We build small automation equipment and sell it through dealers to laboratories and light-assembly shops. Their users lift small parts out of deep, narrow fixtures by hand, so we need a five-axis bench robot arm with a pneumatic gripper.

1. Volume: 200 a year. Factory cost: at most €9,000 for arm and gripper, without the controller. Tooling must pay for itself within 1,000 arms.
2. Payload: 3 kg at the tool flange, tool included. Reach: at least 650 mm from the waist axis to the flange.
3. Repeatability: ±0.05 mm at the flange.
4. Speed: at least 130°/s at waist, shoulder, elbow and wrist pitch, and 300°/s at tool roll. The waist must sweep at least 280°.
5. Gripper: lifts parts of 0.4 kg, up to 12 mm thick where held, from a round opening 45 mm across and 250 mm deep. Air supply is 5 bar.
6. Tool flange: ISO 9409-1-31.5-4-M5, so that users can fit their own tools.
7. Bench space: the base with its sockets fits 250 mm wide by 350 mm deep and takes four M8 bolts. Arm and gripper weigh at most 40 kg, for a two-person lift.
8. Controller: stands apart, with five 200 V servo amplifiers and a 24 V brake supply. Its cables plug in behind the base and must not be interchangeable.
9. Users' tools need four air lines for 4 mm hose and a 12-pole signal socket on the forearm.
10. When power is cut, the arm must not sink. When power returns, it must know its position without a homing run.
11. Use is indoors, dry and clean. Drives and grease points must be reachable with hand tools on the bench.
12. We are a machining and assembly shop. One fitter builds each arm with hand tools and an arbor press.

**Design reasoning**

## What the load asks of each joint

The worst static case is the arm stretched out level with 3 kg at the flange. I set the links at 250 mm (upper arm), 280 mm (forearm) and 85 mm (wrist to flange), with the shoulder axis 100 mm ahead of the waist. That gives 715 mm of reach.

The load alone puts 3 × 9.81 × 0.615 = 18 N m on the shoulder. Estimated masses of 6.8, 3.8 and 1.0 kg for upper arm, forearm and wrist, centred about 0.12, 0.40 and 0.57 m out, add 29 N m. These masses must be checked by weighing.

The long gripper is a separate case. Its tips lie 434 mm from the pitch axis, where 3 kg would ask 12.8 N m of the wrist. I therefore size the wrist for 3 kg at the flange and 0.4 kg in the jaws.

## Where the motors go

| Choice | Option | Result |
|---|---|---|
| Shoulder drive | Motor in line with its gear | The 122 mm motor starts behind a gear face 60 mm from the middle and ends 182 mm out: too bulky |
| | **Motor across the link, with a belt** | Everything stays within 108.5 mm of the middle |
| Reduction | Planetary, 3 arcmin of play | 0.54 mm at 615 mm: misses ±0.05 mm |
| | **Strain wave** | No tooth play to speak of; dearer |
| Waist lines | Loose loop | Eleven lines rub and twist over each other |
| | **Flat ribbon coiled in the base** | 180° each way, no line slips on another |
| Gripper cylinder | Beside the jaws | 41 mm body, and its speed controllers stand about 26 and 42 mm off it: will not enter a 45 mm hole |
| | **Behind a long tube** | Only tube and jaws enter |

The belts sit ahead of the gears, so the reduction divides their stretch. Waist and roll have room for a motor directly on the gear.

## Five drives

The continuous rating stays under two thirds of motor torque times ratio. For the shoulder that is 0.637 × 120 × 28/22 = 97 N m, so at most 65. An 80 W motor there would allow only 26 N m, which cannot hold the level arm.

| Axis | Motor | Total ratio | Static need, N m | Rated / peak, N m | Speed | Motor rpm |
|---|---|---|---|---|---|---|
| Waist | 80 W | 160 | acceleration only | 24 / 72 | 150°/s | 4,000 |
| Shoulder | 200 W | 152.7 | 47 | 61 / 167 | 150°/s | 3,820 |
| Elbow | 80 W | 150 | 19 | 25 / 76 | 180°/s | 4,500 |
| Pitch | 40 W | 100 | 5.0 with gripper and 0.4 kg | 5.4 / 19 | 180°/s | 3,000 |
| Roll | 40 W | 50 | depends on tool offset | 3.7 / 12 | 330°/s | 2,750 |

The motors allow 4,500 rpm, so the elbow has no speed in reserve. Pitch has only 0.4 N m above its estimated need: wrist and gripper must be weighed, and if they are heavier it needs a larger gear.

The waist gear's bearing takes 258 N m of tilt, against the shoulder's 167 N m peak plus 14 N m from the arm's offset weight. With the arm upright, its inertia also pushes on the shoulder axis, 288 mm above that bearing. By the masses and distances above (4.75 kg m and 2.17 kg m²) that is 167 × 4.75 / 2.17 = 366 N, or 105 N m more. The sum of 286 N m is a miss: before release the shoulder's peak torque must be capped, or the waist given a stronger bearing.

At 167 N m each of the shoulder gear's eight M8 output screws carries 167 / 0.021 / 8 = 1.0 kN by friction.

## Forks, with belts left and cables right

Each pitch link sits in a fork. The gear's crossed roller bearing carries it on the left and a ball bearing on the right. That ball bearing's inner ring slides on its pivot, so only the gear locates the link sideways.

The pivots are hollow. At shoulder and elbow the 22 mm harness passes a 38 mm bore. The air and signal lines end on the forearm, so only the roll motor's two 3.2 mm leads cross the wrist, through a 17 mm bush.

At the waist the ribbon is 46 mm high and 1.4 m long. It lies round a reel like a clock spring, and where it moves it bends no tighter than R 40, eight times its thickest line.

The forearm's 12-pole socket needs a line for every pole; a ten-line cable would leave two dead. Twelve cores of 0.7 mm, nine laid round three, measure 4.15 × 0.7 = 2.9 mm across, and a 0.5 mm jacket makes 3.9 mm, so the signal cable keeps to its 4 mm in the ribbon. With the encoders' 14 lines it fills all 26 contacts of the signal receptacle.

## Stopping without wrecking the gears

Software limits act first. Beyond them, at every joint but roll, a steel dog on one link meets a urethane buffer on the other, at 0.5° to 1° past the working range. The three large dogs pass into fitted windows, so their screws take no shear. The pitch dog has no window and relies on the friction of two M3 screws; its impact energy and their grip must still be worked out. The estimated energies are 15, 10 and 4.6 J at waist, shoulder and elbow, still to be tested. Soft buffers are no position datum, so a 6 mm gauge pin through both links sets each of these joints and the pitch axis.

## A gripper that fits down the hole

A 25 mm tube carries a square block with two jaws. A 25 mm bore cylinder pushes a rod whose 30° wedge spreads the jaws' tails; a spring opens them again. At 200 N on the piston, of the 245 N that 5 bar gives, I estimate 58 N at each tip after friction. With a friction of 0.15 the smooth tips hold 2 × 0.15 × 58 = 17 N, against 0.4 × 9.81 × 1.5 = 5.9 N when the part is lifted at 1.5 g.

Without air the jaws would lose their grip and the part could drop. A pilot-operated check valve between the cylinder's closing port and its speed controller therefore traps the air there; how long it holds has to be tested. A button on the valve vents it by hand, to free a caught finger. Its pilot takes the forearm's fourth air line, which is teed to the opening line at the valves beside the controller. For a user's own tool the tee comes out, and that line gets its own valve.

## What 200 a year can pay for

Dies for castings of this size would not repay over 1,000 arms, and milling deep hollow frames from solid wastes metal and hours. Sand casting with cores suits them. The covers are different: if a simple mould costs about €6,000, fourteen moulded covers carry €84 of tooling per arm, and they come out with bosses and sunk screw seats that folded sheet would need as extra pieces.

| Pieces | Material | Process and what it asks |
|---|---|---|
| Base | Cast iron | Sand cast; no motor carries its mass, and 7 mm walls pour easily |
| Shoulder, upper arm, forearm frames | Aluminium A356 | Sand cast with draft; fork bores cast 6 mm small, then milled |
| Wrist frame | Aluminium 6061-T6 | Milled; small and open |
| Gear flanges, shafts, pivots | Steel C45 | Turned, seats in one chucking |
| Stop dogs | Steel C45 | Milled, blackened |
| Fourteen covers | ABS | Moulded, 2.5 mm walls; the wrist hatch's lid is 2 mm |
| Elbow shield | ABS sheet | Cut, bent hot |
| Rear cover, connector panel, cover channels, motor plates | Steel sheet | Laser cut, formed where needed |
| Ribbon reel | Acetal | Moulded; the ribbon slides on it |
| Hand connector plate | PA12 | Sintered; sloping pocket without a mould |
| Tool flange, jaw block, tube | Stainless steel | Turned or milled |
| Jaws, push rod | Steel C45 | Machined, blackened |

Motors, gears, bearings, belts, buffers, cylinder and fittings are bought. The 80 W motor serves two axes.

## Building and servicing it

The fitter builds each gear, flange and input shaft as a cartridge on the bench, pressing each bearing only by the ring that is tight. The shoulder is lowered onto the base while the ribbon coils in. Each link then goes into its fork: gear from the left, bearing and pivot from the right, and the gear's flange screwed down last, in line with them. At shoulder and elbow the motor, belt and harness follow; the forearm already carries the pitch motor and its elbow covers. Then come the wrist and roll drive, the remaining covers and the gripper.

For service, the pulley on each belt-driven gear has no flanges, so the belt slides on from the side. Slots give each of these motors 1.5 mm of travel each way for tension. The waist motor lifts out upward once the shoulder motor is out. Four gears have grease nipples; the pitch gear is too small for one and has two screwed ports.

## Check against the brief

| Target | Verdict |
|---|---|
| 3 kg at flange | Met on drive ratings, using estimated link masses: 47 of 61 N m at the shoulder, 19 of 25 at the elbow. Missed at the waist bearing: 286 N m of tilt at the shoulder's full peak, against 258 |
| 650 mm reach | Met: 715 mm |
| ±0.05 mm | To be tested |
| Speeds | Met: 150°/s or more at the four main joints, 330°/s at roll |
| 280° waist sweep | Met: 320° |
| Gripper opening and depth | Met: 37.5 mm across the block's corners, 284 mm beyond the collar |
| 12 mm part | Met: jaws open to about 15 mm |
| 0.4 kg part | To be tested; the grip relies on friction and, if air fails, on what the check valve traps |
| ISO flange | Met: four M5 on 31.5 mm, 20 mm pilot, 5 mm pin hole |
| Bench space, M8 bolts | Met: 218 × 297 mm with sockets |
| 40 kg | Met: 34.1 kg |
| Controller cables | Met: power and signal shells differ in size |
| Air and signals on forearm | Met: four ports, and a 12-pole socket with a line to every pole |
| Must not sink | Missed at roll with an off-centre tool. Brakes on four axes; the shoulder's must hold 47 / 152.7 = 0.31 N m. To be tested |
| Position kept | Met: absolute encoders backed by three lithium cells |
| Dry use, service | Dry use met; gaps beside the joints stay open, so no splash protection. Service not shown: tool access must be tried with the covers off, above all at the waist's grease nipple between the shoulder's walls |
| One fitter, arbor press | To be tested: the cartridges are built on the bench, but the idle bearings are pressed in at the forks |
| €9,000, tooling | Not costed; sand castings, simple moulds and the shared motor serve it. Quotes for bought parts, castings and moulds, and the hours, must be summed before release |

Besides the waist bearing's tilt there are three weak spots, and I accept only the first and the last. The gripper cannot use the arm's 3 kg. Roll has no brake, so an off-centre tool may turn when power is cut. Before release it must get a motor with a brake, as pitch has, and a wrist lengthened for it behind the pitch axis, since pitch has little torque to spare. The brake's two wires thicken the roll cable from 3.2 mm to 4 mm, like pitch's, which takes all of the 0.8 mm that the ribbon has free under the reel. The longer wrist, the leads' way past the motor and more room under the reel have to be worked out; the model still has the roll motor without a brake in the shorter wrist. The gripper's four hoses run outside the wrist and must be dressed by the user.

design.py (build123d, millimetres) builds the pieces and their assembly, and ends with product, the parts list, where each made piece names the folder of its shop programs. Its other words: bodies: what moves as one, the first standing still; joins: how the copies of a body hold; joints: a tree, each at 0 in the pose drawn; stops: copies that meet at the end of a range; couples: gears, screws, belts and cables; followers: pushed along until they touch; springs: their two ends; cables: drawn only; order: each copy with the way it comes from, and how far; show: about six seconds of the product at work; stands: false if it is held, hung or bolted down; mounted: what a wall, door or bench holds; yearly: how many are made in a year; spec: the ratings, loads, sizes and flows of such a product; drives: what moves each axis; tools: tool points with their payload. Part 1 of 5:

FILE: design.py
"""Each link is drawn with X across (along its pitch axes), Z along it and Y toward its back.
Belts and gears lie on the left (-X), the harness on the right (+X)."""
import math
from collections import defaultdict, namedtuple
from functools import cache

from build123d import *


# ---------------------------------------------------------------- axes
SHOULDER_HEIGHT, SHOULDER_SHIFT = 350, 100
UPPER_LENGTH, FORE_LENGTH, WRIST_LENGTH = 250, 280, 85
POSE = {"J1": 0, "J2": -35, "J3": 90, "J5": 95, "J6": -28}  # from upright and straight, forward positive
RANGE = {"J1": (-160, 160), "J2": (-45, 135), "J3": (0, 135), "J5": (-120, 120), "J6": (-200, 200)}
J2_AT, J3_AT, J5_AT = (-SHOULDER_SHIFT, SHOULDER_HEIGHT), (0, UPPER_LENGTH), (0, FORE_LENGTH)  # (y, z) in the link before

WORLD = Location()
UPPER = Pos(0, *J2_AT) * Rot(POSE["J2"], 0, 0)
FORE = UPPER * Pos(0, *J3_AT) * Rot(POSE["J3"], 0, 0)
WRIST = FORE * Pos(0, *J5_AT) * Rot(POSE["J5"], 0, 0)
TOOL = WRIST * Rot(0, 0, POSE["J6"])

# ---------------------------------------------------------------- shop sizes
WALL, MOULD_DRAFT, CAST_DRAFT, CAST_FILLET = 2.5, 1, 1.2, 3
SEAM, PLAY, WIDE_PLAY, LEAD_IN = 0.5, 0.03, 0.12, 0.5
BORE_STOCK = 6  # a bore is cast this much smaller
NOOK, RIB_ROOT = WALL / 2, 0.6  # the radii in a moulding's inside corners, and at the roots of its ribs
SHUT_OFF = 3.5  # degrees at which a mould's cavity shuts on its core
SLOT_TRAVEL = 0.8  # beside a spigot, a dowel's slot is so much longer than wide, along the radius
PITCH = {3: 0.5, 4: 0.7, 5: 0.8, 6: 1.0, 7: 1.0, 8: 1.25, 10: 1.5}
CLEARANCE = {3: 3.4, 3.5: 3.9, 4: 4.5, 5: 5.5, 6: 6.6, 8: 9}
CAP_HEAD, PAN_HEAD, SUNK_HEAD = {3: 5.5, 4: 7, 5: 8.5, 6: 10, 8: 13, 10: 16}, {2.9: (5.5, 2.4), 3: (5.6, 2.4), 3.5: (6.6, 2.9), 4: (8, 3.1)}, {3: 6.72, 5: 11.2}
CROSS_HEAD, KEY = {3: 6.3, 4: 9.4}, {3: 2.5, 4: 3, 5: 4, 6: 5, 8: 6, 10: 8}
WELL = {3: (6.6, 10.2), 4: (8.8, 12.8)}  # a sunk cover screw: its well and its boss
# By a shaft's diameter: its DIN 6885 key (width, depth in the shaft, depth in the hub), and the screw in its end (thread, length)
KEYWAY, KEY_L, SHORT_KEY_L = {8: (2, 1.2, 1), 10: (3, 1.8, 1.4), 12: (4, 2.5, 1.8), 14: (5, 3, 2.3)}, 10, 6
END_SCREW, END_WASHER = {8: (3, 8), 10: (3, 8), 12: (4, 10), 14: (5, 12)}, (4, 1.5)  # the washer: so much wider than the shaft, and its thickness

# ---------------------------------------------------------------- bought drives
# grams: circular spline, output bearing, output ring, flexspline, wave generator
Gear = namedtuple("Gear", "name ratio length flange_d flange_t body_d out_d out_t bore_d boss_d cup_d case_pcd case_n case_m out_pcd out_m out_depth hub_d shaft_in grams")
GEAR_25 = Gear("CSF-25-120-2UH", 120, 46, 107, 10, 86, 58, 16, 20, 67, 62, 96, 8, 5, 42, 8, 12, 14, 16, (410, 635, 260, 45, 150))
GEAR_20 = Gear("CSF-20-100-2UH", 100, 38, 93, 10, 72, 45, 14, 14, 56, 50, 82, 6, 5, 32, 6, 9, 12, 16, (335, 370, 145, 30, 100))
# The flat gears have the outlines of a CSD-25-2UF, whose large bearing takes a tilting moment of 258 N m, and of a CSD-14-2UH; pilots and bolt circles are ordered to suit
GEAR_WAIST = Gear("size 25, flat", 160, 32, 112, 9, 112, 84, 14, 24, 67, 62, 102, 10, 4, 73, 5, 8, 8, 14, (400, 660, 490, 40, 110))
GEAR_14 = Gear("size 14, flat", 100, 25, 55, 8, 55, 33, 9.5, 11, 0, 36, 49, 6, 3, 27, 3, 7, 8, 7, (75, 135, 56, 16, 38))
GEAR_ROLL = GEAR_14._replace(ratio=50, out_pcd=28)
GEAR_BOSS, GEAR_NOSE, OUT_N, OUT_PILOT = 3, 3, 8, 2  # pilot behind; output ring in front, its screws, the depth of its seat
CUP_WALL, WAVE_TOP, WAVE_END = 0.6, -2.5, 2  # the flexspline's wall; where the rigid wave generator begins, and its retaining washer, which is drawn as part of it
FLAT = 0.5  # the two small wave generators are too short for a key, and have D-bores
GREASE_INSET, CASE_SINK = 2.6, (7.5, 4.4)  # grease ports lie so far inside the pilot, which leaves 15 across for a gun's coupler; the counterbores of the waist gear

# grams: case, stator, rotor, one bearing, encoder, code disc, brake, brake disc
Motor = namedtuple("Motor", "name frame case brake encoder pilot_d pcd m angles shaft_d shaft_l grams")
MOTOR_200 = Motor("AC servo motor 200 W 200 V 3000 rpm (4500 at most) with 24 V brake and absolute encoder", 60, 68, 34, 20, 50, 70, 5, (45, 135, 225, 315), 14, 25, (230, 520, 300, 22, 60, 6, 420, 20))
MOTOR_80 = Motor("AC servo motor 80 W 200 V 3000 rpm (4500 at most) with oil seal, 24 V brake and absolute encoder", 40, 56, 26, 18, 30, 46, 4, (45, 225), 8, 25, (100, 185, 115, 11, 35, 3, 220, 10))
MOTOR_40B = Motor("AC servo motor 40 W 200 V 3000 rpm (4500 at most) with 24 V brake and absolute encoder", 40, 42, 26, 18, 30, 46, 4, (45, 225), 8, 25, (80, 120, 82, 11, 35, 3, 220, 10))
MOTOR_40 = Motor("AC servo motor 40 W 200 V 3000 rpm (4500 at most) with absolute encoder", 40, 42, 0, 18, 30, 46, 4, (45, 225), 8, 19, (80, 120, 70, 11, 35, 3))
# Frames, pilots and bolt circles are the usual 40 and 60; the keyed and tapped shaft ends, and the roll motor's short shaft with its journal for a lip seal, are made to order
MOTOR_PILOT, MOTOR_SHOULDER, ROLL_JOURNAL, MOTOR_EAR = 2.5, 5.5, 11.5, {40: 5, 60: 6}
SOCKET, PLUG, PLUG_CABLE, ENCODER_SOCKET, ENCODER_PLUG = (10, 4, 5), (14, 7, 8), 4, 6.5, 8.4  # power is oblong and the encoder round, so that neither plug fits the other's socket

# The pulley on the gear has no hub and no flanges: the belt is hung over the motor's pulley, and slides onto it from the side
Pulley = namedtuple("Pulley", "teeth pitch bore belt hub")
J2_PULLEYS = Pulley(28, 5, 10, 9, 0), Pulley(22, 5, 14, 9, 8)  # on the gear, on the motor
J3_PULLEYS = Pulley(30, 3, 10, 9, 0), Pulley(20, 3, 8, 9, 8)
J5_PULLEYS = Pulley(20, 3, 8, 6, 0), Pulley(20, 3, 8, 6, 12)
PULLEY_NOSE, PULLEY_SPARE, PULLEY_RIM, BELT_T, PITCH_LINE = 0.5, 1.5, 1, 1.2, {5: 0.57, 3: 0.38}  # spare: teeth either side of the belt on a plain pulley

Ball = namedtuple("Ball", "name bore d width flange lip grams")
IDLE_BEARING = Ball("ball bearing 6810-2RS 50x65x7", 50, 65, 7, 0, 0, 52)
WRIST_BEARING = Ball("BEARING 6805", 25, 37, 7, 0, 0, 22)
INPUT_BEARING = Ball("flanged ball bearing F6001-2RS C3 12x28x8", 12, 28, 8, 30, 2, 24)
PITCH_BEARING = Ball("flanged ball bearing F6800-2RS C3 10x19x5", 10, 19, 5, 21, 1, 6)
SHAFT_TIGHT, SEAT_TIGHT, PIVOT_PLAY = 0.008, 0.01, 0.01  # bearing fits: k5 on the input shafts, N7 in the housings, g6 on the idle pivots
# An input shaft's end screw clamps pulley, inner ring, spacer and inner ring on its collar, so no clamp load crosses the balls. Only the bearing at the pulley locates it:
# the one at the gear slides in an H7 bore, with room under its lip. The shaft's seat ends so far inside the last ring.
SEAT_SLIDE, LIP_FLOAT, SEAT_SHORT = 0.01, 0.5, 0.5
CORD, CORD_ROOM = 1.5, (2.1, 1.2)  # an O-ring and its groove

# ---------------------------------------------------------------- joints
# inner, outer: the faces of the fork's walls; rear: the gear's back; rim and screws of the input flange; its thickness; its bearing boss (diameter, height); how the gear's case is clocked
Joint = namedtuple("Joint", "gear bearing pulleys inner outer rear bore_d rim_d pcd n m thick boss turn", defaults=(0,))
J2 = Joint(GEAR_25, INPUT_BEARING, J2_PULLEYS, 61, 69, 60, 108, 132, 120, 8, 5, 13, (35, 20))
J3 = Joint(GEAR_20, INPUT_BEARING, J3_PULLEYS, 59, 67, 58, 94, 112, 103, 6, 4, 13, (35, 20))
J5 = Joint(GEAR_14, PITCH_BEARING, J5_PULLEYS, 41, 47, 53, 55, 66, 60.5, 4, 3, 5, (25, 10), 30)
J5_ANGLES, GREASE_ANGLES = (50, 130, 230, 310), {GEAR_WAIST: (0, 180), GEAR_25: (40, 220), GEAR_20: (40, 220), GEAR_14: (90, 270)}  # grease goes in, and out
Pivot = namedtuple("Pivot", "bearing flange_d flange_t spigot_d spigot neck_d reach bore_d pcd n m")
IDLE_PIVOT = Pivot(IDLE_BEARING, 94, 4, 66, 8, 54, 19, 38, 75, 4, 4)
WRIST_PIVOT = Pivot(WRIST_BEARING, 54, 3, 38, 6, 28, 22, 19, 46, 4, 3)
CABLE_BUSH, BUSH_SEAT, BUSH_TIGHT = (17, 25, 1, 19), (30, 6), 0.04  # in the wrist pivot: bore, flange and length; the counterbore in which the leads sweep into it
BEARING_FLOAT = 0.5  # an idle bearing's inner ring slides on its pivot and stands so far from its shoulder, so that only the gear locates a link
WAIST_D, WAIST_T, WAIST_PCD = 92, 11, 82  # the flange of the waist motor, which lifts out upward with it
J2_MOTOR, J2_MOTOR_TURN = (25, 250), 51.3  # (y, z), and its turn toward the shoulder axis
J3_MOTOR, J3_MOTOR_TURN = (20, 164.5), 45
J5_MOTOR = (0, 140.5)
# Motor plates: thickness, screw, slots and outline, with u along the link and v toward its back
Plate = namedtuple("Plate", "motor turn t m way slots corners")
J2_PLATE = Plate(MOTOR_200, 0, 5, 5, 90, [(u, v) for u in (-40, 40) for v in (-22, 22)], [(-48, -34, 8), (48, -34, 8), (48, 34, 8), (-48, 34, 8)])
J3_PLATE = Plate(MOTOR_80, J3_MOTOR_TURN, 4, 4, -13, [(0, -35), (18, -38), (25, 26)],
                 [(-20, -12, 8), (-6, -40, 4), (27, -45, 4), (21, -12, 10), (21, 5, 10), (40, 36, 4), (-3, 28, 4), (-20, 12, 8)])
J5_PLATE_SIZE = Plate(MOTOR_40B, 0, 4, 3, 0, [(u, v) for u in (-12, 12) for v in (-27, 27)], [(-24, -33, 4), (24, -33, 4), (24, 33, 4), (-24, 33, 4)])
TENSION = 1.5  # a motor slides this far each way

# ---------------------------------------------------------------- end stops and mastering
# A steel dog on one link runs in a track of the other, and meets a bonded buffer of 95 Shore A urethane so many degrees beyond the controller's range.
# Stretched out with 3 kg and at full speed, the arm brings 15 J to J1, 10 J to J2 and 4.6 J to J3. The buffers then give 30, 25 and 27 %, at 6.5, 4.2 and 3.4 kN,
# and stop it within 4, 5 and 3.7 degrees, before a cover touches or the waist ribbon is taut.
Stop = namedtuple("Stop", "radius angle beyond track depth")  # where the dog stands; the track's inner and outer radius
STOPS = {"J1": Stop(75.5, 90, 1, (59, 91), 20),  # under the front of the shoulder's floor; a lug at the back of the base carries the buffers
         "J2": Stop(58, 245, 1, (46.5, 69.5), 18),  # through the shoulder's right wall into the drum
         "J3": Stop(42, 270, 0.5, (37, 52), 25),  # through the upper arm's right wall into the forearm's hub
         "J5": Stop(25, 180, 1, (18, 33), 5.5)}  # from the face of the pitch gear's case into the wrist's left arm
# A dog's post: width along the radius, thickness, taper of each flank, and its ends from the seat. Its flange: width, length, thickness. Its two screws; a buffer's width and length
Dog = namedtuple("Dog", "width thick taper ends flange m screws buffer")
# The wrist's dog is a sector: its width along the radius, half its angle, its thickness, how far its screws are sunk in the pitch flange, and a buffer's width and length
Sector = namedtuple("Sector", "width sweep t sink buffer")
DOGS = {"J1": Dog(20, 10, 0, (-5.5, 30.5), (20, 64, 10), 6, (-2, 22), (20, 16)),
        "J2": Dog(20, 14, 16, (-28, 0), (20, 52, 8), 6, (0, 18), (18, 20)),
        "J3": Dog(9, 16, 17, (-35, 0), (24, 36, 8), 5, (10, 11), (9, 10)),
        "J5": Sector(13, 37, 6, 2, (13, 6.5))}
POST_CORNER, POST_PLAY, TRACK_CORNER, LUG_CORNER = 1.5, 0.05, 2.6, 6  # the post lies in a window of its link, so that the screws take no shear
# J1, J2, J3 and J5 are mastered with a 6 g6 gauge pin through a reamed hole in each of their links; J6 by the tool flange's dowel hole
MASTER_PIN, MASTER_DEPTH = 6, 8
MASTERS = {"J1": (93, 124, 0), "J2": (60, 20, 0), "J3": (40, 90, 90), "J5": (38, 135, 105)}  # the hole's radius and angle, and where the axis stands when the pin goes in

# ---------------------------------------------------------------- base
BASE_HALF, BASE_FRONT, BASE_CROWN, BASE_CORNER, BASE_HEIGHT, BASE_DRAFT = 109, 94, 380, 12, 75, 1.5
FOOT_T, FOOT_TOE, FOOT_INNER, FOOT_OUTER, FOOT_PITCH = 13, 109, (47, 62), 106, (150, 198)
DATUM, DATUM_STOCK = (71, 95, 10, FOOT_TOE + 0.5), 2.5  # a machined pad on each front foot: from, to, height, face
BASE_WALL, CHAMBER_CORNER, DECK_R, PEDESTAL_D, BASE_SEAT = 7, 55, 87.5, 98, 41
LUG, LINTEL = ((4, 67), (14, 90)), 98  # the waist stop's lug as cast: half its width at its tip and at its root; the back of the beam that carries it
BOX_HALF, BOX_BACK, BOX_STOCK, BOX_HEIGHT, BOX_EDGE, TUNNEL = 53, 170, 4.5, 69, 1, (41, 60)  # the connector box behind
PANEL, PANEL_AT, PANEL_SCREWS = (102, 62, 3), 35, (93, 44)
# The power inlet is the larger and has pins, the signal inlet has sockets: no plug fits both. The poles stand in rings
Connector = namedtuple("Connector", "at d screws rings")
POWER, SIGNAL = Connector((22, 5), 28, 34, (16, 10, 5)), Connector((-20, 5), 20, 26, (16, 10))
PANEL_PORTS, EARTH_AT = [(x, -20) for x in (-18, -6, 6, 18)], (0, 18)
PORT_M, PORT_PITCH, PORT_LENGTH = 7, 0.75, 14.5  # the thread of an air port, and how far its barb reaches

# ---------------------------------------------------------------- waist ribbon
# The waist's eleven lines are bonded side by side into one greased ribbon, 1.4 m long, and part again at its ends. It stands on edge on the base's floor and lies round a reel like
# a clock spring: 3.4 turns wound and 2.4 let out, which is 180 degrees each way. No line slips on another, and nothing that moves bends tighter than R 40, 8 diameters.
RIBBON = {"hose 1": 4, "hose 2": 4, "hose 3": 4, "hose 4": 4, "J6": 3.2, "J5": 4, "J3": 4.5, "J1": 4.5, "J2": 5, "trunk": 5, "hand": 4}  # diameters, from the floor up
RIBBON_H, RIBBON_T, RIBBON_PLAY = sum(RIBBON.values()), max(RIBBON.values()), 0.2
VANE_AT, VANE_R, VANE_ENDS, VANE_TIE, VANE_WINDOW = (39, 122), 37.5, (196, 280), 209, (7, 5)  # its outer end is tied to a cast vane: angles, and the windows for the tie
REEL_CORE, REEL_BORE, REEL_WALL, REEL_DRAFT, REEL_LEVELS = 53, 101.5, 2.2, 0.55, (8.5, 54, 56)  # the reel hangs under the waist gear: the foot of its wall, and its flange
REEL_R, REEL_POCKET, REEL_BEND = 57, (65, 127), 13  # the pocket in which the ribbon's inner end turns upward: its radius and angles, and the tightest line's bend
REEL_POSTS, TIE = (60.5, (30, 150, 210, 330)), (4.8, 1)  # radius and angles; a cable tie's width and thickness

# ---------------------------------------------------------------- shoulder
CHEEK_R, CHEEK_EDGE, CHEEK_DOME, SHOULDER_HALF, COVER_RIM = 77, 16, (54, 2.5), 106, 61.5
BODY_FOOT, BODY_FRONT, BODY_LEAN, BODY_BLEND = 77, 95, 7.3, 14
BODY_BACK, BODY_TOP, BODY_SLOPE, BODY_CORNER = 94, 302, 19, 55
FLOOR, FRAME_INSET, TIE_T, FRONT_TIE, BACK_TIE, ARCH_R = (86, 96), 4.5, 9, (8, 236), 132, 80
CABLE_SLOT, CABLE_WINDOW = ((0, 63), (60, 40)), ((38, 160), (36, 70))  # centre and size
SIDE_SCREWS = [(-68, 104), (68, 104), (68, 175), (-92, 254)]
FRONT_PANEL, FRONT_SKIRT, FRONT_SCREWS, GRIP = (121.4, 193), 6, (53, 13), (100, 22, 175, 12)  # grip recess: size, height, depth
GRIP_RIM = (3, 0.6)  # the sunk border round it
GRIP_POSTS, GRIP_POST, GRIP_PILOT, GRIP_LIP = (-35, 0, 35), (7.5, 22), (2.8, 7.5), (9, 166, 190)  # behind it: a post's diameter and end, its hole, the frame's lip
FRONT_RIBS = (30, 1.5, 5, 156)  # either side of the middle, thickness, from and to
FRONT_NOOKS = 1  # its inside corners: two of them share the room between the grip recess and the skirt
REAR_T, REAR_TOP, REAR_SCREWS = 1.2, 118, (45, 106, 104)
BOARD, BOARD_AT, BOARD_HOLES, SPACER = (70, 56, 1.6), (-22, 140), (62, 48), 6
BOARD_PLUGS = {"battery": (20, 20), "trunk": (-2, -20), "J1": (23, -7), "J2": (23, 5), "J3": (-18, 20), "J5": (-22, 6), "J6": (-22, -8)}
HOLDER, HOLDER_AT, HOLDER_SCREWS, CELL, CELL_PITCH = (51, 56, 13), (42, 258), 30, (14.3, 50.3), 16.2
SADDLE, SADDLE_HOLES, SADDLE_NUT = (10, 22, 1), 36, (6, 3.5)  # width, opening, thickness; the waist saddle's clinch nuts

# ---------------------------------------------------------------- upper arm
DRUM_R, DRUM_HALF, DRUM_CROWN = 76, 58, 2.4
DRUM_POCKET, DRUM_CHAMBER, DRUM_END = 134, (129, 125, 80), 34  # inside, on the gear's side and on the harness's; where the thick end for the stop's track begins
DRUM_PEDESTAL = 64  # under the gear's output
ARM_HALF, ARM_FRONT, ARM_BACK, ARM_WALL, ARM_TIE, ARM_LUG = 55.5, 30, 54, 7, (134, 150), (28, 2)
ARM_COVER_HALF, ARM_COVER_FRONT, ARM_COVER_BACK, ARM_SEAM, ARM_COVER_FOOT, ARM_COVER_TOP = 58.7, 34.5, 58.5, 10, 20, (149, 226)
ARM_SCREWS, ARM_REAR_SCREWS, ARM_LINE = (51.5, 141), (88, 210), (0.6, 0.3)  # the last: the line down the middle of the front cover
ARM_WINDOW = ((8, 163), (32, 60))
SHIELD, SHIELD_BEND, SHIELD_SCREWS = (88, 1, 140, 73), (161.5, 42.5, 3), (28, 145)  # width, thickness, foot, length; height, slope and radius of its bend
ELBOW_R, LOBE_AT, LOBE_R, ELBOW_HALF, ELBOW_EDGE, ELBOW_RIM, FORK_INSET = 68, (11, 178), 44, 102, 24, 59.5, 3.3
CHEEK_SCREWS = 75  # on the flanges of the elbow

# ---------------------------------------------------------------- forearm
FORE_HALF, FORE_HEIGHT, FORE_CROWN, FORE_CORNER = 82, 46, 220, {-1: 17, 1: 29}
NECK_HALF, NECK_R, NECK_CROWN, NECK_END, FORE_SEAM, NECK_HOLE = 56, 52, 1100, 98, 121, 48
NECK_WAIST = (40, 420, 117)  # the neck's underside draws in, so that the folded elbow has room to run into its buffer: height, crown, and where it is full again
NOSE_R, NOSE_CENTRE, NOSE_EDGE, FORK_HALF, CROTCH = 120, 211, 4, 37.3, 187
BEAM_HALF, BEAM_WALL, BEAM_END, BEAM_TIE = 35, 5, 181, (66, 92)
HUB_R, HUB_BOSS, HUB_POCKET, HUB_CHAMBER, HUB_STEP = 48, 46.5, 82, (79, 62), (20, 26)
FORE_WINDOW = ((0, 113), (32, 48))
STRIP_SCREWS, NECK_SCREWS = (66, 110), (25, 80)
PRONG_HOLE, PRONG_WELL = (-53.5, 299, 8.4), (-70, 263, 12)  # under the left prong: x, z and diameter of the open hole, and of the wide well of its screw
PRONG_RISE = 4.5  # that well is shallow and shows a socket head; a post under it bears on the channel
POST_D, POST_PILOT, POST_CORE = 6.4, (2.4, 11), 3.2  # for a tapping screw
CHANNEL_MID, CHANNEL_SCREWS, CHANNEL = 202, (72, 59), (20, 3, 44, 28)  # half height, thickness, web length, web screws
POCKET = Pos(0, 0, 296) * Rot(20, 0, 0)  # the floor of the hand connector's recess
POCKET_CORNERS, POCKET_WALL, POCKET_FLOOR, POCKET_FOOT = [(51, -25), (78, -29), (78, 7), (51, 25)], 1.3, 4, (241, 10)
HAND_PORTS, HAND_SOCKET, HAND_SCREW, HAND_PLUG = [(57, 8 - 9 * k) for k in range(4)], (69.5, -14), (66.5, 1.5), (73, -3.5)
HAND_LINES, HAND_LINE = (-7.5, -15), (0.6, 0.4)  # two seams from the socket to the rim
HAND_BOSS, HAND_ARM = (8, 12), (21.2, 26, 4.2, 15)  # under the slotted screw; an arm's flanks, and its faces above the wall

# ---------------------------------------------------------------- wrist
WRIST_HALF, WRIST_HEIGHT, WRIST_ENDS, WRIST_BACK_R, WRIST_EDGE = 35.5, 45, (-48, 80), 30, 4
HATCH_HALF, HATCH_BACK, HATCH_FLOOR, HATCH_NOTCH, HATCH_TAB = 23, -8, 35, (9, 6), (16, 10)
HATCH_BARB, HATCH_SLOT = 0.9, (0.6, 2.6)  # room behind a tab and in front of it, where it swings as the hatch is lifted
GATE_RELIEF = (8, 1.5, 3)  # in the tray's back wall, for the stub of the hatch's gate: its width, its reach behind the hatch and its height
TRAY_NOOK, HATCH_FOOT = 0.8, 0.05  # the radius round the tray's floor, and the room under the hatch's feet, which follow it
YOKE_PLATE, YOKE_HALF, YOKE_ARM, YOKE_LEFT, YOKE_RIGHT = (37, 49), 32.5, 25, (22, 30), (23.5, 32)
WRIST_SCREWS = 12
ROLL_TURN, ROLL_SEAL, ROLL_GREASE = 45, (7, 1), (17, 2, 10)  # how the roll gear is clocked; its lip seal's width and depth; the radius and bore of its grease ways, and the cover's hole for the nipple
# The roll motor's two leads are rated for torsion. They are tied at the forearm's hub and clipped on the wrist, straight at J5 = 0, and twist freely over the 0.35 m between: 340 degrees a metre
LEAD_D, LEAD_TIE, LEAD_CLIP, CLIP = 3.2, (-9, 60), (6, -25.5), (8, 8, 0.8)  # (y, z) in the forearm, (x, y) in the wrist; the clip's width, reach and thickness
# ISO 9409-1-31.5-4-M5 tool flange
FLANGE_D, FLANGE_PCD, FLANGE_BORE, FLANGE_PIN = 40, 31.5, (20, 6), (5, 7)
FLANGE_TURN, FLANGE_SEAT, FLANGE_DOWEL = 22.5, (6, 4), (3, 8, 8)  # on the roll gear: where its eight screws begin, their counterbores, its dowel's diameter, length and radius
DIAMOND_LAND, DIAMOND_PLAY = 1, 0.01  # that dowel's head is relieved to two lands, so that it clocks the flange and leaves the centring to the pilot

# ---------------------------------------------------------------- gripper
DISC_D, ADAPTER_T, MOUNT_T, DISC_PCD, DISC_PILOT = 70, 5, 11, 62, (12, 3)
DISC_PORTS, DISC_HOLE, DISC_CHAMBER, ADAPTER_SPIGOT = (160, 30, 250), (110, 7, 12), 8, 4
CYLINDER_D, CYLINDER_L, CYLINDER_PCD, CYLINDER_BORE, CYLINDER_PORTS = 41, 35, 33, 25, [(129, 11), (181, 13)]
CYLINDER_SEAM, CYLINDER_ROOM, PISTON, PISTON_ROD = 16, (9, 30), (15.5, 22.5), 10
CHECK_VALVE = 16  # it stands so high between the cylinder's closing port and that port's speed controller
COLLAR_T, COLLAR_SLIT, CLAMP_AT = 14, (155, 1), 16.3
TUBE_D, TUBE_BORE, TUBE_L = 25, 20, 226
BLOCK, BLOCK_L, BLOCK_SPIGOT, FACE_T, SIDE_T, BLOCK_SCREWS, TIP_SCREWS = 21, 45, (20.5, 12), 3, 2.5, (7, 17.5), (6.2, 40)
# The rod's wedge spreads the jaws' tails, and a spring opens them again: the rated 200 N at the piston give 58 N at each tip
ROD_D, ROD_THREAD, WEDGE, WEDGE_TIP = 8, 8, 15, 0.6  # the wedge: half its angle, and half the thickness of its tip
JAW_SLOT, JAW_PIN, JAW_BORE, JAW_PIVOT, JAW_TAIL = (7, 21.5), 2.5, 2.6, (7.6, 36), (-3.7, -11.5)
JAW_HUB, JAW_NOSE, JAW_FORK, JAW_PRONG = 2.7, 2.2, (24, 9.6, 15, 36), 5.5  # the radii of hub and tail; fork: width, root, crotch and tip
SPRING_WIRE, SPRING_D, SPRING_COILS, SPRING_FREE, SPRING_AT, SPRING_POCKET = 0.5, 4, 10, 16, 5.5, (4.2, 1)
STROKE, JAW_SWING = (-3, 5.6), (-5, 8.5)  # open, with the piston on the cylinder's end; shut, with the tips together
MOUNT_AT = WRIST_LENGTH + ADAPTER_T
CYLINDER_AT = MOUNT_AT + MOUNT_T
COLLAR_AT = CYLINDER_AT + CYLINDER_L
BLOCK_AT = COLLAR_AT + TUBE_L
PISTON_END = COLLAR_AT + 3


# ================================================================ ways of drawing
def tan(degrees):
    return math.tan(math.radians(degrees))


def polar(radius, degrees, centre=(0, 0)):
    return centre[0] + radius * math.cos(math.radians(degrees)), centre[1] + radius * math.sin(math.radians(degrees))


def circle_of(pcd, count, start=0):
    return [polar(pcd / 2, start + 360 * k / count) for k in range(count)]


def corners_of(width, height):
    return [(u * width / 2, v * height / 2) for u in (-1, 1) for v in (-1, 1)]


def left(x, at=(0, 0)):
    """A seat on the left of a link: Z points outward, X along the link."""
    return Location(Plane((-x, *at), (0, 0, 1), (-1, 0, 0)))


def right(x, at=(0, 0)):
    return Location(Plane((x, *at), (0, 0, 1), (1, 0, 0)))


def facing(side, x, y, z):
    """A seat that looks toward +Y (side 1) or -Y (side -1)."""
    return Location(Plane((x, y, z), (1, 0, 0), (0, side, 0)))


def radial(radius, degrees, z):
    return Location(Plane((*polar(radius, degrees), z), (0, 0, 1), (*polar(1, degrees), 0)))


FLIP = Rot(180, 0, 0)


def outline(*corners):
    """A closed outline; a corner (u, v, radius) is rounded."""
    points = [c[:2] for c in corners]
    clockwise = sum(a[0] * b[1] - b[0] * a[1] for a, b in zip(points, points[1:] + points[:1])) < 0
    with BuildSketch() as sketch:
        Polygon(*(points[::-1] if clockwise else points), align=None)
        for corner in corners:
            if len(corner) > 2:
                fillet(sketch.vertices().sort_by_distance((*corner[:2], 0))[0], corner[2])
    return sketch.sketch


def oblong(centre, size, radius=0, turn=0):
    with BuildSketch() as sketch, Locations(centre):
        RectangleRounded(*size, radius, rotation=turn) if radius else Rectangle(*size, rotation=turn)
    return sketch.sketch


def span(u0, u1, v0, v1, radius=0):
    return oblong(((u0 + u1) / 2, (v0 + v1) / 2), (abs(u1 - u0), abs(v1 - v0)), radius)


def disc(centre, radius):
    with BuildSketch() as sketch, Locations(centre):
        Circle(radius)
    return sketch.sketch


def inset(shape, amount):
    with BuildSketch() as sketch:
        add(shape)
        if amount:
            offset(amount=-amount)
    return sketch.sketch


def drawn(sketch, plane, start, end, draft=0):
    """The sketch extruded along the plane's normal from start to end; it narrows on the way by the draft."""
    with BuildPart() as part:
        extrude(sketch, abs(end - start), dir=(0, 0, 1), taper=draft)
        if end < start:
            mirror(about=Plane.XY, mode=Mode.REPLACE)
    return plane.offset(start).location * part.part


ACROSS = Plane.YZ  # sketches in (y, z), drawn along X
FRONT = Plane.XZ  # sketches in (x, z), drawn toward -Y


def chamfered(profile):
    """The corners of a turned profile; a corner (diameter, z, chamfer) becomes two."""
    points, out = [Vector(p[0] / 2, p[1]) for p in profile], []
    for k, corner in enumerate(profile):
        ends = (points[k - 1], points[(k + 1) % len(points)]) if len(corner) > 2 else ()
        out += [points[k] + (end - points[k]).normalized() * corner[2] for end in ends] or [points[k]]
    return [(p.X, p.Y) for p in out]


def turned(*profile):
    """A solid of revolution about Z through corners (diameter, z) or (diameter, z, chamfer)."""
    with BuildPart() as part:
        with BuildSketch(Plane.XZ):
            Polygon(*chamfered(profile), align=None)
        revolve(axis=Axis.Z)
    return part.part


def ring(bore, d, z0, z1):
    return turned((bore, z0), (d, z0), (d, z1), (bore, z1))


def cone(d, z0, z1, draft):
    """A round of diameter d at z0 that widens toward z1 by the draft."""
    return turned((0, z0), (d, z0), (d + 2 * abs(z1 - z0) * tan(draft), z1), (0, z1))


def cut(*solids):
    add(list(solids), mode=Mode.SUBTRACT)


def edges_where(shape, test):
    """The edges whose ends and middle all pass the test."""
    return [edge for edge in shape.edges() if all(test(p) for p in edge.positions([0, 0.5, 1]))]


# A hole goes from its mouth toward -Z. kind: tapped, clear, reamed, bored or faced; seat: a counterbore; sink: a countersink.
Drilling = namedtuple("Drilling", "kind at d depth through seat sink pitch beyond point", defaults=(True, None, 0, 0, 0, 140))


def tapped(at, m, depth, through=True, pitch=0):
    return Drilling("tapped", at, m, depth, through, pitch=pitch or PITCH[m])


def clear(at, m, depth, seat=0, sink=0):
    return Drilling("clear", at, CLEARANCE[m], depth, True, (CAP_HEAD[m] + (0.4 if m == 3 else 1), seat) if seat else None, sink)


def bored(at, d, depth, through=False):
    return Drilling("bored", at, d, depth, through, sink=d + 2 * LEAD_IN)


def reamed(at, d, depth, through=True):
    return Drilling("reamed", at, d, depth, through)


def faced(at, d, depth):
    """A spot face: its floor lies at the seat, and it clears that much above."""
    return Drilling("faced", at * Pos(0, 0, depth), d, depth, False)


def drilled_depth(hole):
    """How far the drill's full diameter goes."""
    if hole.through:
        return hole.depth
    return hole.depth + (hole.beyond or {"tapped": 3 * hole.pitch, "reamed": 1}.get(hole.kind, 0))


def core_of(hole):
    """The stock drill that opens a hole."""
    core = hole.d - {"tapped": hole.pitch, "reamed": 0.2}.get(hole.kind, 0)
    return round(core + 0.001, 1 if hole.kind == "reamed" or core > 3 else 2)


def hole_solid(hole):
    mouth, end = [(hole.d, 0.6)], [(hole.d, -hole.depth - 0.3 * hole.through), (0, -hole.depth - 0.3 * hole.through)]
    if hole.seat:
        mouth = [(hole.seat[0], 0.6), (hole.seat[0], -hole.seat[1]), (hole.d, -hole.seat[1])]
    if hole.sink:
        mouth = [(hole.sink, 0.6), (hole.sink, 0), (hole.d, (hole.d - hole.sink) / 2)]
    if not hole.through and hole.kind in ("tapped", "reamed", "clear"):
        core, depth = core_of(hole), drilled_depth(hole)
        end = [(hole.d, -hole.depth), *([(core, -hole.depth), (core, -depth)] if core < hole.d else []), (0, -depth - core / 2 / tan(hole.point / 2))]
    return hole.at * turned((0, 0.6), *mouth, *end)


def drill(holes):
    """Cuts the holes from the piece that is being built."""
    for kinds in (("faced",), ("bored",), ("tapped", "clear", "reamed")):
        solids = [hole_solid(hole) for hole in holes if hole.kind in kinds]
        if solids:
            cut(*solids)


def at_each(seat, points, z=0):
    return [seat * Pos(*point, z) for point in points]


def stop_angles(axis):
    low, high = RANGE[axis]
    return low - STOPS[axis].beyond, high + STOPS[axis].beyond


def master_at(axis, turned_link=False):
    radius, angle, pose = MASTERS[axis]
    return Pos(*polar(radius, angle - pose * turned_link))


def dog_seat(axis):
    return Rot(0, 0, STOPS[axis].angle) * Pos(STOPS[axis].radius, 0)


def dog_screws(axis):
    u, v = DOGS[axis].screws
    return [(u, -v), (u, v)]


def post_section(axis, grow=0):
    dog = DOGS[axis]
    half, flank, corner = dog.width / 2 + grow, dog.thick / 2 + grow / math.cos(math.radians(dog.taper)), [POST_CORNER + grow] * (grow > -POST_CORNER)
    return outline(*[(u * half, v * (flank + u * half * tan(dog.taper)), *corner) for u, v in ((-1, -1), (1, -1), (1, 1), (-1, 1))])


def dog_window(axis, seat, depth):
    return seat * drawn(post_section(axis, POST_PLAY), Plane.XY, -depth, 0.5)


def buffer_seats(axis):
    """Where the dog's flank stands in its track at the lower and at the upper stop; Y looks into the buffer."""
    stop, dog = STOPS[axis], DOGS[axis]
    if axis == "J5":  # its track looks against the axis, and its dog's flanks are radial
        return [Rot(0, 0, stop.angle + end + side * dog.sweep) * Pos(stop.radius, 0) * Rot(0, 0, 90 - side * 90) for end, side in zip(stop_angles(axis), (-1, 1))]
    return [Rot(0, 0, stop.angle - end) * Pos(stop.radius, side * dog.thick / 2) * Rot(0, 0, 90 - side * (90 - dog.taper)) for end, side in zip(stop_angles(axis), (1, -1))]


def stop_land(axis, less):
    """What lies between the backs of the two buffers; at the wrist it is a wedge, whose tip lies in the hub."""
    seats, back = buffer_seats(axis), DOGS[axis].buffer[1] - less
    if axis == "J5":
        return seats[0] * span(-20, 20, back, 40) & seats[1] * span(-20, 20, back, 40)
    first, last = [[tuple((seat * Pos(side * u, back)).position)[:2] for u in (-20, 20)] for seat, side in zip(seats, (1, -1))]
    opposite = STOPS[axis].angle - sum(RANGE[axis]) / 2 + 180
    return outline(*first, polar(150, opposite - 45), polar(150, opposite + 45), *last[::-1])


def stop_track(axis, less=0):
    """A ring, less the land on whose ends the two buffers are bonded."""
    stop, land = STOPS[axis], stop_land(axis, less)
    with BuildSketch() as sketch:
        Circle(stop.track[1] - less)
        Circle(stop.track[0] + less, mode=Mode.SUBTRACT)
        add(land, mode=Mode.SUBTRACT)
        if less < TRACK_CORNER:  # the corners that a cutter leaves
            offset(amount=less - TRACK_CORNER)
            offset(amount=TRACK_CORNER - less)
    return sketch.sketch


def lug_flanks():
    """The waist's track is open: only a pocket for each buffer is milled."""
    stop, length = STOPS["J1"], DOGS["J1"].buffer[1]
    return [seat * span(*[side * (r - stop.radius) for r in stop.track], 0, length, LUG_CORNER) for seat, side in zip(buffer_seats("J1"), (1, -1))]


def stop_cutter(axis, seat, sketch):
    return seat * drawn(sketch, Plane.XY, -STOPS[axis].depth, 0.5)


# ================================================================ base
J1_SEAT = Pos(0, 0, FLOOR[0])  # the back of the waist gear
J1_OUTPUT = FLOOR[0] - GEAR_WAIST.length
PEDESTAL_TOP, LUG_FOOT = Pos(0, 0, J1_OUTPUT + OUT_PILOT), BASE_HEIGHT - STOPS["J1"].depth
J1_TRACK, VANE_SEAT = Pos(0, 0, LUG_FOOT) * FLIP, Pos(*VANE_AT, BASE_WALL) * Rot(0, 0, VANE_TIE) * Pos(VANE_R, 0)
PANEL_SEAT = Location(Plane((0, BOX_BACK, PANEL_AT), (-1, 0, 0), (0, 1, 0)))


def output_screws(gear):
    return circle_of(gear.out_pcd, OUT_N)


def base_outline(wall=0, corner=BASE_CORNER):
    with BuildSketch() as sketch:
        Rectangle(2 * (BASE_HALF - wall), 2 * BASE_FRONT + 2)
        for side in (-1, 1):
            add(disc((0, side * (BASE_CROWN - BASE_FRONT)), BASE_CROWN - wall), mode=Mode.INTERSECT)
        fillet([v for v in sketch.vertices() if abs(v.X) > BASE_HALF - wall - 1], corner)
    return sketch.sketch


def vane():
    """The ribbon's outer end is tied to it through two windows, and cannot bend tighter than its face"""
    (width, high), (first, last) = VANE_WINDOW, VANE_ENDS
    with BuildSketch() as plan:
        add(disc(VANE_AT, VANE_R))
        add(disc(VANE_AT, VANE_R - BASE_WALL), mode=Mode.SUBTRACT)
        add(outline(VANE_AT, polar(2 * VANE_R, first, VANE_AT), polar(2 * VANE_R, last, VANE_AT)), mode=Mode.INTERSECT)
        fillet(plan.vertices(), 2)
    with BuildPart() as part:
        add(drawn(plan.sketch, Plane.XY, 0, TUNNEL[1]))
        cut(*[VANE_SEAT * drawn(oblong((0, 0), (4 * BASE_WALL, width)), Plane.XY, *ends) for ends in ((0, high), (RIBBON_H, BASE_HEIGHT))])
    return part.part


def base_room(stock=0):
    """The cored inside: the ribbon's chamber round the pedestal, its opening in the deck, and the tunnel to the connector panel"""
    deck, pedestal, (tip, root) = BASE_HEIGHT - BASE_WALL, J1_OUTPUT + OUT_PILOT + stock, LUG
    with BuildPart() as part:
        add(drawn(base_outline(BASE_WALL, CHAMBER_CORNER), Plane.XY, BASE_WALL, deck))
        fillet(part.edges().filter_by(Plane.XY), 2)
        add([ring(0, 2 * DECK_R, deck - 3, BASE_HEIGHT + 5), drawn(span(-TUNNEL[0], TUNNEL[0], DECK_R - 15, BOX_BACK + 8), Plane.XY, BASE_WALL, TUNNEL[1])])
        cut(turned((0, 0), (PEDESTAL_D + 3, 0), (PEDESTAL_D + 3, BASE_WALL), (PEDESTAL_D, BASE_WALL + 1.5), (PEDESTAL_D, pedestal), (0, pedestal)), vane(),
            drawn(outline((-BOX_HALF, LINTEL), (-BOX_HALF, root[1]), (-root[0], root[1]), (-tip[0], tip[1], 3), (*tip, 3), root, (BOX_HALF, root[1]), (BOX_HALF, LINTEL)), Plane.XY, LUG_FOOT, BASE_HEIGHT + 6))
    return part.part


def base_skin(stock=0):
    """The base before it is cored; stock lies on the faces that are machined."""
    hollow = GEAR_WAIST.out_d + 3
    with BuildPart() as part:
        add([drawn(base_outline(), Plane.XY, 0, BASE_HEIGHT + stock, BASE_DRAFT), drawn(span(-TUNNEL[0], TUNNEL[0], 60, LINTEL, 5), Plane.XY, TUNNEL[1] + 1, BASE_HEIGHT + stock, BASE_DRAFT)])
        box = drawn(span(-BOX_HALF, BOX_HALF, 60, BOX_BACK + BOX_STOCK, 3), Plane.XY, 0, BOX_HEIGHT, BASE_DRAFT)
        add(box.fillet(BOX_EDGE, box.edges().group_by(Axis.Z)[-1]))
        for u, v in corners_of(2, 2):
            foot = drawn(outline((u * FOOT_INNER[0], v * (BASE_FRONT - 16)), (u * FOOT_INNER[v < 0], v * FOOT_TOE, 7), (u * FOOT_OUTER, v * FOOT_TOE, 11), (u * FOOT_OUTER, v * 66)), Plane.XY, 0, FOOT_T, 4)
            add(foot.fillet(1.5, foot.edges().group_by(Axis.Z)[-1]))
        add([drawn(span(u * DATUM[0], u * DATUM[1], 3 - FOOT_TOE, -DATUM[3] - DATUM_STOCK), Plane.XY, 0, DATUM[2], BASE_DRAFT) for u in (-1, 1)])
        cut(turned((0, 0), (hollow, 0), (hollow - 2, BASE_SEAT - 2, 3), (0, BASE_SEAT - 2)))
    return part.part


WAIST_BOLTS = [clear(Pos(*p, BASE_SEAT) * FLIP, GEAR_WAIST.out_m, J1_OUTPUT - BASE_SEAT) for p in output_screws(GEAR_WAIST)]
BASE_HOLES = [
    bored(PEDESTAL_TOP, GEAR_WAIST.out_d, OUT_PILOT), faced(Pos(0, 0, BASE_SEAT) * FLIP, GEAR_WAIST.out_d - 1, 5),
    reamed(Pos(0, 0, BASE_HEIGHT) * master_at("J1"), MASTER_PIN, BASE_WALL),
    *[clear(Pos(*p, 0) * FLIP, 8, FOOT_T) for p in corners_of(*FOOT_PITCH)],
    *[tapped(at, 4, 8, False) for at in at_each(PANEL_SEAT, corners_of(*PANEL_SCREWS))]]


def make_base():
    with BuildPart() as part:
        add(base_skin())
        cut(base_room(), drawn(span(-BOX_HALF - 1, BOX_HALF + 1, BOX_BACK, BOX_BACK + 9), Plane.XY, -1, BASE_HEIGHT),
            drawn(span(-BASE_HALF, BASE_HALF, -DATUM[3], -DATUM[3] - 9), Plane.XY, -1, FOOT_T), *[stop_cutter("J1", J1_TRACK, flank) for flank in lug_flanks()])
        drill(BASE_HOLES + WAIST_BOLTS)
    return part.part


CONNECTOR_SCREWS = [polar(connector.screws / 2, angle, connector.at) for connector in (POWER, SIGNAL) for angle in (90, 270)]
PANEL_TAPS = [*[tapped(Pos(*p, PANEL[2]), 3, PANEL[2]) for p in CONNECTOR_SCREWS],
              *[tapped(Pos(*p, PANEL[2]), PORT_M, PANEL[2], pitch=PORT_PITCH) for p in PANEL_PORTS], tapped(Pos(*EARTH_AT, PANEL[2]), 4, PANEL[2])]


def panel_blank():
    with BuildSketch() as sketch:
        RectangleRounded(*PANEL[:2], 3)
        with Locations(*corners_of(*PANEL_SCREWS)):
            Circle(CLEARANCE[4] / 2, mode=Mode.SUBTRACT)
        for connector in (POWER, SIGNAL):
            with Locations(connector.at):
                Circle(connector.d / 2 + 0.2, mode=Mode.SUBTRACT)
    return sketch.sketch


def make_connector_panel():
    with BuildPart() as part:
        extrude(panel_blank(), PANEL[2])
        drill(PANEL_TAPS)
    return part.part


# ================================================================ shoulder
FRONT_SEAT, FRONT_NOOK = Pos(0, -BODY_FRONT, BODY_FOOT) * Rot(BODY_LEAN, 0, 0), FLOOR[1] - BODY_FOOT - 2
SLOPE_SEAT = Pos(0, BODY_BACK, BODY_TOP) * Rot(-BODY_SLOPE, 0, 0)  # the top of the body runs from here toward -Y
BOARD_SEAT = Location(Plane((J2.outer, *BOARD_AT), (0, 1, 0), (1, 0, 0)))
HOLDER_SEAT = Location(Plane((J2.outer, *HOLDER_AT), (0, 1, 0), (1, 0, 0)))
SHOULDER_SADDLE = right(J2.outer, (-52, 262)) * Rot(0, 0, 28.6)
WAIST_SADDLE = Location(Plane((0, BODY_BACK - REAR_T - TIE_T, BACK_TIE - 8), (0, 0, 1), (0, -1, 0)))
WAIST_SADDLE_SEATS = at_each(WAIST_SADDLE * FLIP, circle_of(SADDLE_HOLES, 2, 90), TIE_T)  # the waist motor stands in front of it, so it is screwed from behind
REAR_SEATS = [*[facing(1, side * REAR_SCREWS[0], BODY_BACK - REAR_T, REAR_SCREWS[1]) for side in (-1, 1)],
              *[SLOPE_SEAT * Pos(side * REAR_SCREWS[0], -REAR_SCREWS[2], -REAR_T) for side in (-1, 1)]]
FRONT_SEATS = [FRONT_SEAT * facing(-1, side * FRONT_SCREWS[0], FRONT_TIE[0], FRONT_SCREWS[1]) for side in (-1, 1)]
GRIP_SEATS = [FRONT_SEAT * facing(1, x, GRIP_POST[1] + GRIP_LIP[0], GRIP[2]) for x in GRIP_POSTS]


def in_side_view(seat, y, z):
    point = (seat * Pos(0, y, z)).position
    return point.Y, point.Z


def shoulder_outline():
    """The shoulder from the side, carried on below its foot: a leaning front, the round cheek and a sloping back."""
    with BuildSketch() as sketch:
        add(outline(in_side_view(FRONT_SEAT, 0, -50), (BODY_BACK, BODY_FOOT - 50), (BODY_BACK, BODY_TOP, BODY_CORNER), in_side_view(SLOPE_SEAT, -170, 0), in_side_view(FRONT_SEAT, 0, 240)))
        add(disc(J2_AT, CHEEK_R))
        nooks = [sketch.vertices().sort_by_distance((*near, 0))[0] for near in (in_side_view(FRONT_SEAT, 0, 200), in_side_view(SLOPE_SEAT, -124, 0))]
        fillet(nooks, BODY_BLEND)
    return sketch.sketch

def slab(seat, y0, y1, z0, z1):
    return outline(*[in_side_view(seat, *p) for p in ((y0, z0), (y1, z0), (y1, z1), (y0, z1))])


def shoulder_ties():
    """What joins the two side walls: floor, front wall, back rib, and the arch under the drum with its lip for the grip."""
    with BuildSketch() as arch:
        add(disc(J2_AT, ARCH_R + TIE_T))
        add(disc(J2_AT, ARCH_R), mode=Mode.SUBTRACT)
        add(outline(J2_AT, polar(200, -87, J2_AT), polar(200, -9, J2_AT)), mode=Mode.INTERSECT)
    with BuildSketch() as sketch:
        add(outline(in_side_view(FRONT_SEAT, FRONT_TIE[0], -3), (BODY_BACK - REAR_T, FLOOR[0] - 5), (BODY_BACK - REAR_T, BACK_TIE), (BODY_BACK - REAR_T - TIE_T, BACK_TIE),
                    (BODY_BACK - REAR_T - TIE_T, FLOOR[1]), (in_side_view(FRONT_SEAT, FRONT_TIE[0] + TIE_T, FRONT_NOOK)[0], FLOOR[1], 5),
                    in_side_view(FRONT_SEAT, FRONT_TIE[0] + TIE_T, FRONT_TIE[1] - BODY_FOOT), in_side_view(FRONT_SEAT, FRONT_TIE[0], FRONT_TIE[1] - BODY_FOOT)))
        add([arch.sketch, slab(FRONT_SEAT, GRIP_POST[1], GRIP_POST[1] + GRIP_LIP[0], *GRIP_LIP[1:]), slab(SLOPE_SEAT, -REAR_TOP, -REAR_SCREWS[2] + 10, -REAR_T - TIE_T, -REAR_T)])
        add(slab(SLOPE_SEAT, -REAR_TOP - 20, -REAR_SCREWS[2], -REAR_T, 20), mode=Mode.SUBTRACT)
    return sketch.sketch


def opening(side, sketch, inner, outer):
    """A cast window through a side wall."""
    return drawn(sketch, ACROSS, side * (outer + 2.5), side * (inner - 0.5), 2)


def shoulder_wall(side, stock=0):
    with BuildPart() as part:
        add(drawn(inset(shoulder_outline(), FRAME_INSET), ACROSS, side * J2.inner, side * (J2.outer + stock), 2))
        bore = J2.bore_d if side < 0 else IDLE_PIVOT.spigot_d
        windows = [oblong(J2_MOTOR, (MOTOR_200.frame + 4 + 2 * TENSION, MOTOR_200.frame + 4), 5, J2_MOTOR_TURN - 90)] if side < 0 else [oblong(*CABLE_WINDOW, 12)]
        cut(*[opening(side, window, J2.inner, J2.outer) for window in [disc(J2_AT, (bore - BORE_STOCK) / 2), *windows]])
    return part.part


def shoulder_casting(stock=0):
    with BuildPart() as part:
        add([shoulder_wall(-1, stock), shoulder_wall(1, stock), drawn(shoulder_ties(), ACROSS, -J2.inner, J2.inner)])
        split(bisect_by=Plane.XY.offset(FLOOR[0] - stock), keep=Keep.TOP)
        nook = in_side_view(FRONT_SEAT, FRONT_TIE[0] + TIE_T, FRONT_NOOK)
        inside = [(0, FLOOR[1]), nook, in_side_view(FRONT_SEAT, FRONT_TIE[0] + TIE_T, 90), polar(ARCH_R + TIE_T, -50, J2_AT)]
        roots = [edge for edge in part.edges() if all(abs(abs(p.X) - J2.inner) < 0.01 for p in edge.positions([0, 1]))]
        fillet([min(roots, key=lambda edge: edge.distance_to((side * J2.inner, *at))) for side in (-1, 1) for at in inside], CAST_FILLET)
    return part.part


def flange_screws(joint):
    return [polar(joint.pcd / 2, a) for a in J5_ANGLES] if joint is J5 else circle_of(joint.pcd, joint.n)


def pivot_screws(pivot):
    return circle_of(pivot.pcd, pivot.n, 180 / pivot.n)


def fork_holes(joint, at, pivot, plate, motor_seat):
    """What a fork's two walls carry: the gear and the motor plate on the left, the idle pivot on the right."""
    wall = joint.outer - joint.inner
    return [bored(left(joint.outer, at), joint.bore_d, wall, True), *[tapped(p, joint.m, wall) for p in at_each(left(joint.outer, at), flange_screws(joint))],
            bored(right(joint.outer, at), pivot.spigot_d, wall, True), *[tapped(p, pivot.m, wall) for p in at_each(right(joint.outer, at), pivot_screws(pivot))],
            *[tapped(p, plate.m, wall) for p in at_each(motor_seat, plate.slots)]]


def dog_taps(axis, seat, wall):
    return [tapped(at, DOGS[axis].m, wall) for at in at_each(seat, dog_screws(axis))]


def saddle_screws(seat):
    return at_each(seat, circle_of(SADDLE_HOLES, 2, 90))


def from_behind(seats, wall):
    """M3 threads for seats inside a casting, cut from its outside."""
    return [tapped(at * Pos(0, 0, -wall) * FLIP, 3, wall) for at in seats]


J2_WALL = J2.outer - J2.inner
J2_MOTOR_SEAT = left(J2.outer, J2_MOTOR) * Rot(0, 0, 90 - J2_MOTOR_TURN)
J1_BOLTS, REEL_SEATS = at_each(J1_SEAT * FLIP, circle_of(GEAR_WAIST.case_pcd, GEAR_WAIST.case_n)), at_each(J1_SEAT * FLIP, [polar(REEL_POSTS[0], a) for a in REEL_POSTS[1]])
J1_DOG, J2_DOG, FLOOR_T = J1_SEAT * FLIP * dog_seat("J1"), right(J2.outer, J2_AT) * dog_seat("J2"), FLOOR[1] - FLOOR[0]
J1_SOCKET = 0.5 - DOGS["J1"].ends[0]  # the waist dog's window is blind
SIDE_SEATS = {-1: [left(J2.outer, p) for p in SIDE_SCREWS], 1: [right(J2.outer, p) for p in SIDE_SCREWS]}
SHOULDER_HOLES = [
    *fork_holes(J2, J2_AT, IDLE_PIVOT, J2_PLATE, J2_MOTOR_SEAT), *dog_taps("J2", J2_DOG, J2_WALL), reamed(right(J2.outer, J2_AT) * master_at("J2"), MASTER_PIN, J2_WALL),
    bored(J1_SEAT * FLIP, WAIST_D, FLOOR_T, True), *[tapped(at, GEAR_WAIST.case_m, FLOOR_T) for at in J1_BOLTS], *[tapped(at, 3, FLOOR_T) for at in REEL_SEATS],
    *dog_taps("J1", J1_DOG, FLOOR_T), reamed(J1_SEAT * master_at("J1", True) * FLIP, MASTER_PIN, FLOOR_T),
    *[tapped(at, 4, J2_WALL) for seats in SIDE_SEATS.values() for at in seats[:-1]], *[tapped(seats[-1], 4, J2_WALL + 2, False) for seats in SIDE_SEATS.values()],  # these two run into the lip
    *[tapped(at, 3, J2_WALL) for at in at_each(BOARD_SEAT, corners_of(*BOARD_HOLES)) + at_each(HOLDER_SEAT, circle_of(HOLDER_SCREWS, 2, 90)) + saddle_screws(SHOULDER_SADDLE)]]
TIE_HOLES = [*[tapped(at, 3, 6.5, False) for at in FRONT_SEATS], *[tapped(at, 4, TIE_T) for at in REAR_SEATS], *[clear(at, 3, TIE_T, sink=SUNK_HEAD[3]) for at in WAIST_SADDLE_SEATS],
             *[clear(at, 3.5, GRIP_LIP[0]) for at in GRIP_SEATS]]


def cable_slot():
    """It follows the reel"""
    with BuildSketch() as sketch:
        add(oblong(*CABLE_SLOT))
        Circle(REEL_R - 0.5, mode=Mode.SUBTRACT)
        fillet(sketch.vertices(), 6)
    return sketch.sketch


def make_shoulder_frame():
    with BuildPart() as part:
        add(shoulder_casting())
        cut(drawn(cable_slot(), Plane.XY, FLOOR[0] - 1, FLOOR[1] + 0.5), dog_window("J1", J1_DOG, J1_SOCKET), dog_window("J2", J2_DOG, J2_WALL + 0.5))
        drill(SHOULDER_HOLES + TIE_HOLES)
    return part.part


REEL_CREST = REEL_R + RIBBON_T + RIBBON_PLAY + REEL_WALL
REEL_RIM, REEL_DROP = REEL_CREST + 0.2, FLOOR[0] - REEL_LEVELS[1]


def reel_outside():
    """The flange, and the posts by which it hangs from the shoulder's floor."""
    with BuildPart() as part:
        add([drawn(disc((0, 0), REEL_RIM), Plane.XY, *REEL_LEVELS[1:], MOULD_DRAFT), *[seat * cone(POST_D, 0, FLOOR[0] - REEL_LEVELS[2], MOULD_DRAFT) for seat in REEL_SEATS]])
    return part.part


def make_ribbon_reel():
    """One wall wound a turn and a sixth: the ribbon's inner end turns upward in the pocket where it overlaps"""
    (foot, under, over), (first, last), t = REEL_LEVELS, REEL_POCKET, REEL_WALL
    thin = (under - foot) * tan(REEL_DRAFT)

    def ramp(angle, top, less=0):
        return Rot(0, 0, angle) * belt_loop((REEL_CORE - less, VANE_R - less), top - 0.1 - VANE_R)

    def sector(radius, start, end):
        return disc((0, 0), radius) & outline((0, 0), polar(4 * REEL_R, start), polar(4 * REEL_R, end))

    def room(sketch):
        solid = drawn(sketch, Plane.XY, foot, under, REEL_DRAFT)
        return solid.fillet(t / 2, solid.edges().group_by(Axis.Z)[-1])

    def wall(sketch):
        """With a fillet where it meets the flange."""
        solid = drawn(sketch, Plane.XY, under, foot, REEL_DRAFT) + ring(0, 3 * REEL_R, under, over)
        return solid.fillet(t / 2, edges_where(solid, lambda p: abs(p.Z - under) < 0.01 and math.hypot(p.X, p.Y) < REEL_RIM)) & ring(0, 2 * REEL_RIM - 0.2, foot, over - 0.5)

    def rounded(sketch, radius, *near):
        return fillet([sketch.vertices().sort_by_distance((*at, 0))[0] for at in near], radius)

    bay = rounded(ramp(first, REEL_CREST, t - thin) - inset(sector(2 * REEL_R, first - 2, last + 30), thin), t, polar(REEL_CREST, first - 2))
    slot = rounded(sector(REEL_CREST - t + thin, first, last + 2) - disc((0, 0), REEL_R - thin - 0.1), t / 2 + thin, polar(REEL_R, first), polar(REEL_CREST, first))
    with BuildPart() as hollow:
        add([room(bay), room(ramp(last, REEL_R, t - thin)), room(sector(REEL_R - t + thin, first - 4, last))])
    with BuildPart() as part:
        add([reel_outside(), wall(ramp(first, REEL_CREST)), wall(ramp(last, REEL_R)), drawn(sector(REEL_CREST, first - 1, last), Plane.XY, under, foot, REEL_DRAFT)])
        cut(hollow.part, cone(REEL_BORE, over + 0.1, foot, REEL_DRAFT), drawn(slot, Plane.XY, foot, over + 0.1, REEL_DRAFT),
            *[seat * cone(CLEARANCE[3], 0, REEL_DROP, REEL_DRAFT) for seat in REEL_SEATS], *[seat * cone(3, REEL_DROP - (SUNK_HEAD[3] - 3) / 2, REEL_DROP, 45) for seat in REEL_SEATS])
    return part.part


def wells(seats, m, extra=0):
    """The sunk seats of a cover's screws, seen from outside."""
    return [seat * cone(WELL[m][0] + extra, WALL, 70, MOULD_DRAFT) for seat in seats]


def bosses(seats, m, extra=0):
    return [seat * cone(WELL[m][1] + extra, 0, 70, MOULD_DRAFT) for seat in seats]


def screw_holes(seats, m):
    return [seat * ring(0, CLEARANCE[m], -0.2, WALL + 0.2) for seat in seats]


def dish(sketch, rim, top, edge, draft):
    """A cover's body, drawn along X from its rim, with a rounded edge."""
    with BuildPart() as part:
        add(drawn(sketch, ACROSS, rim, top, draft))
        fillet(part.edges().group_by(Axis.X)[-1], edge)
    return part.part
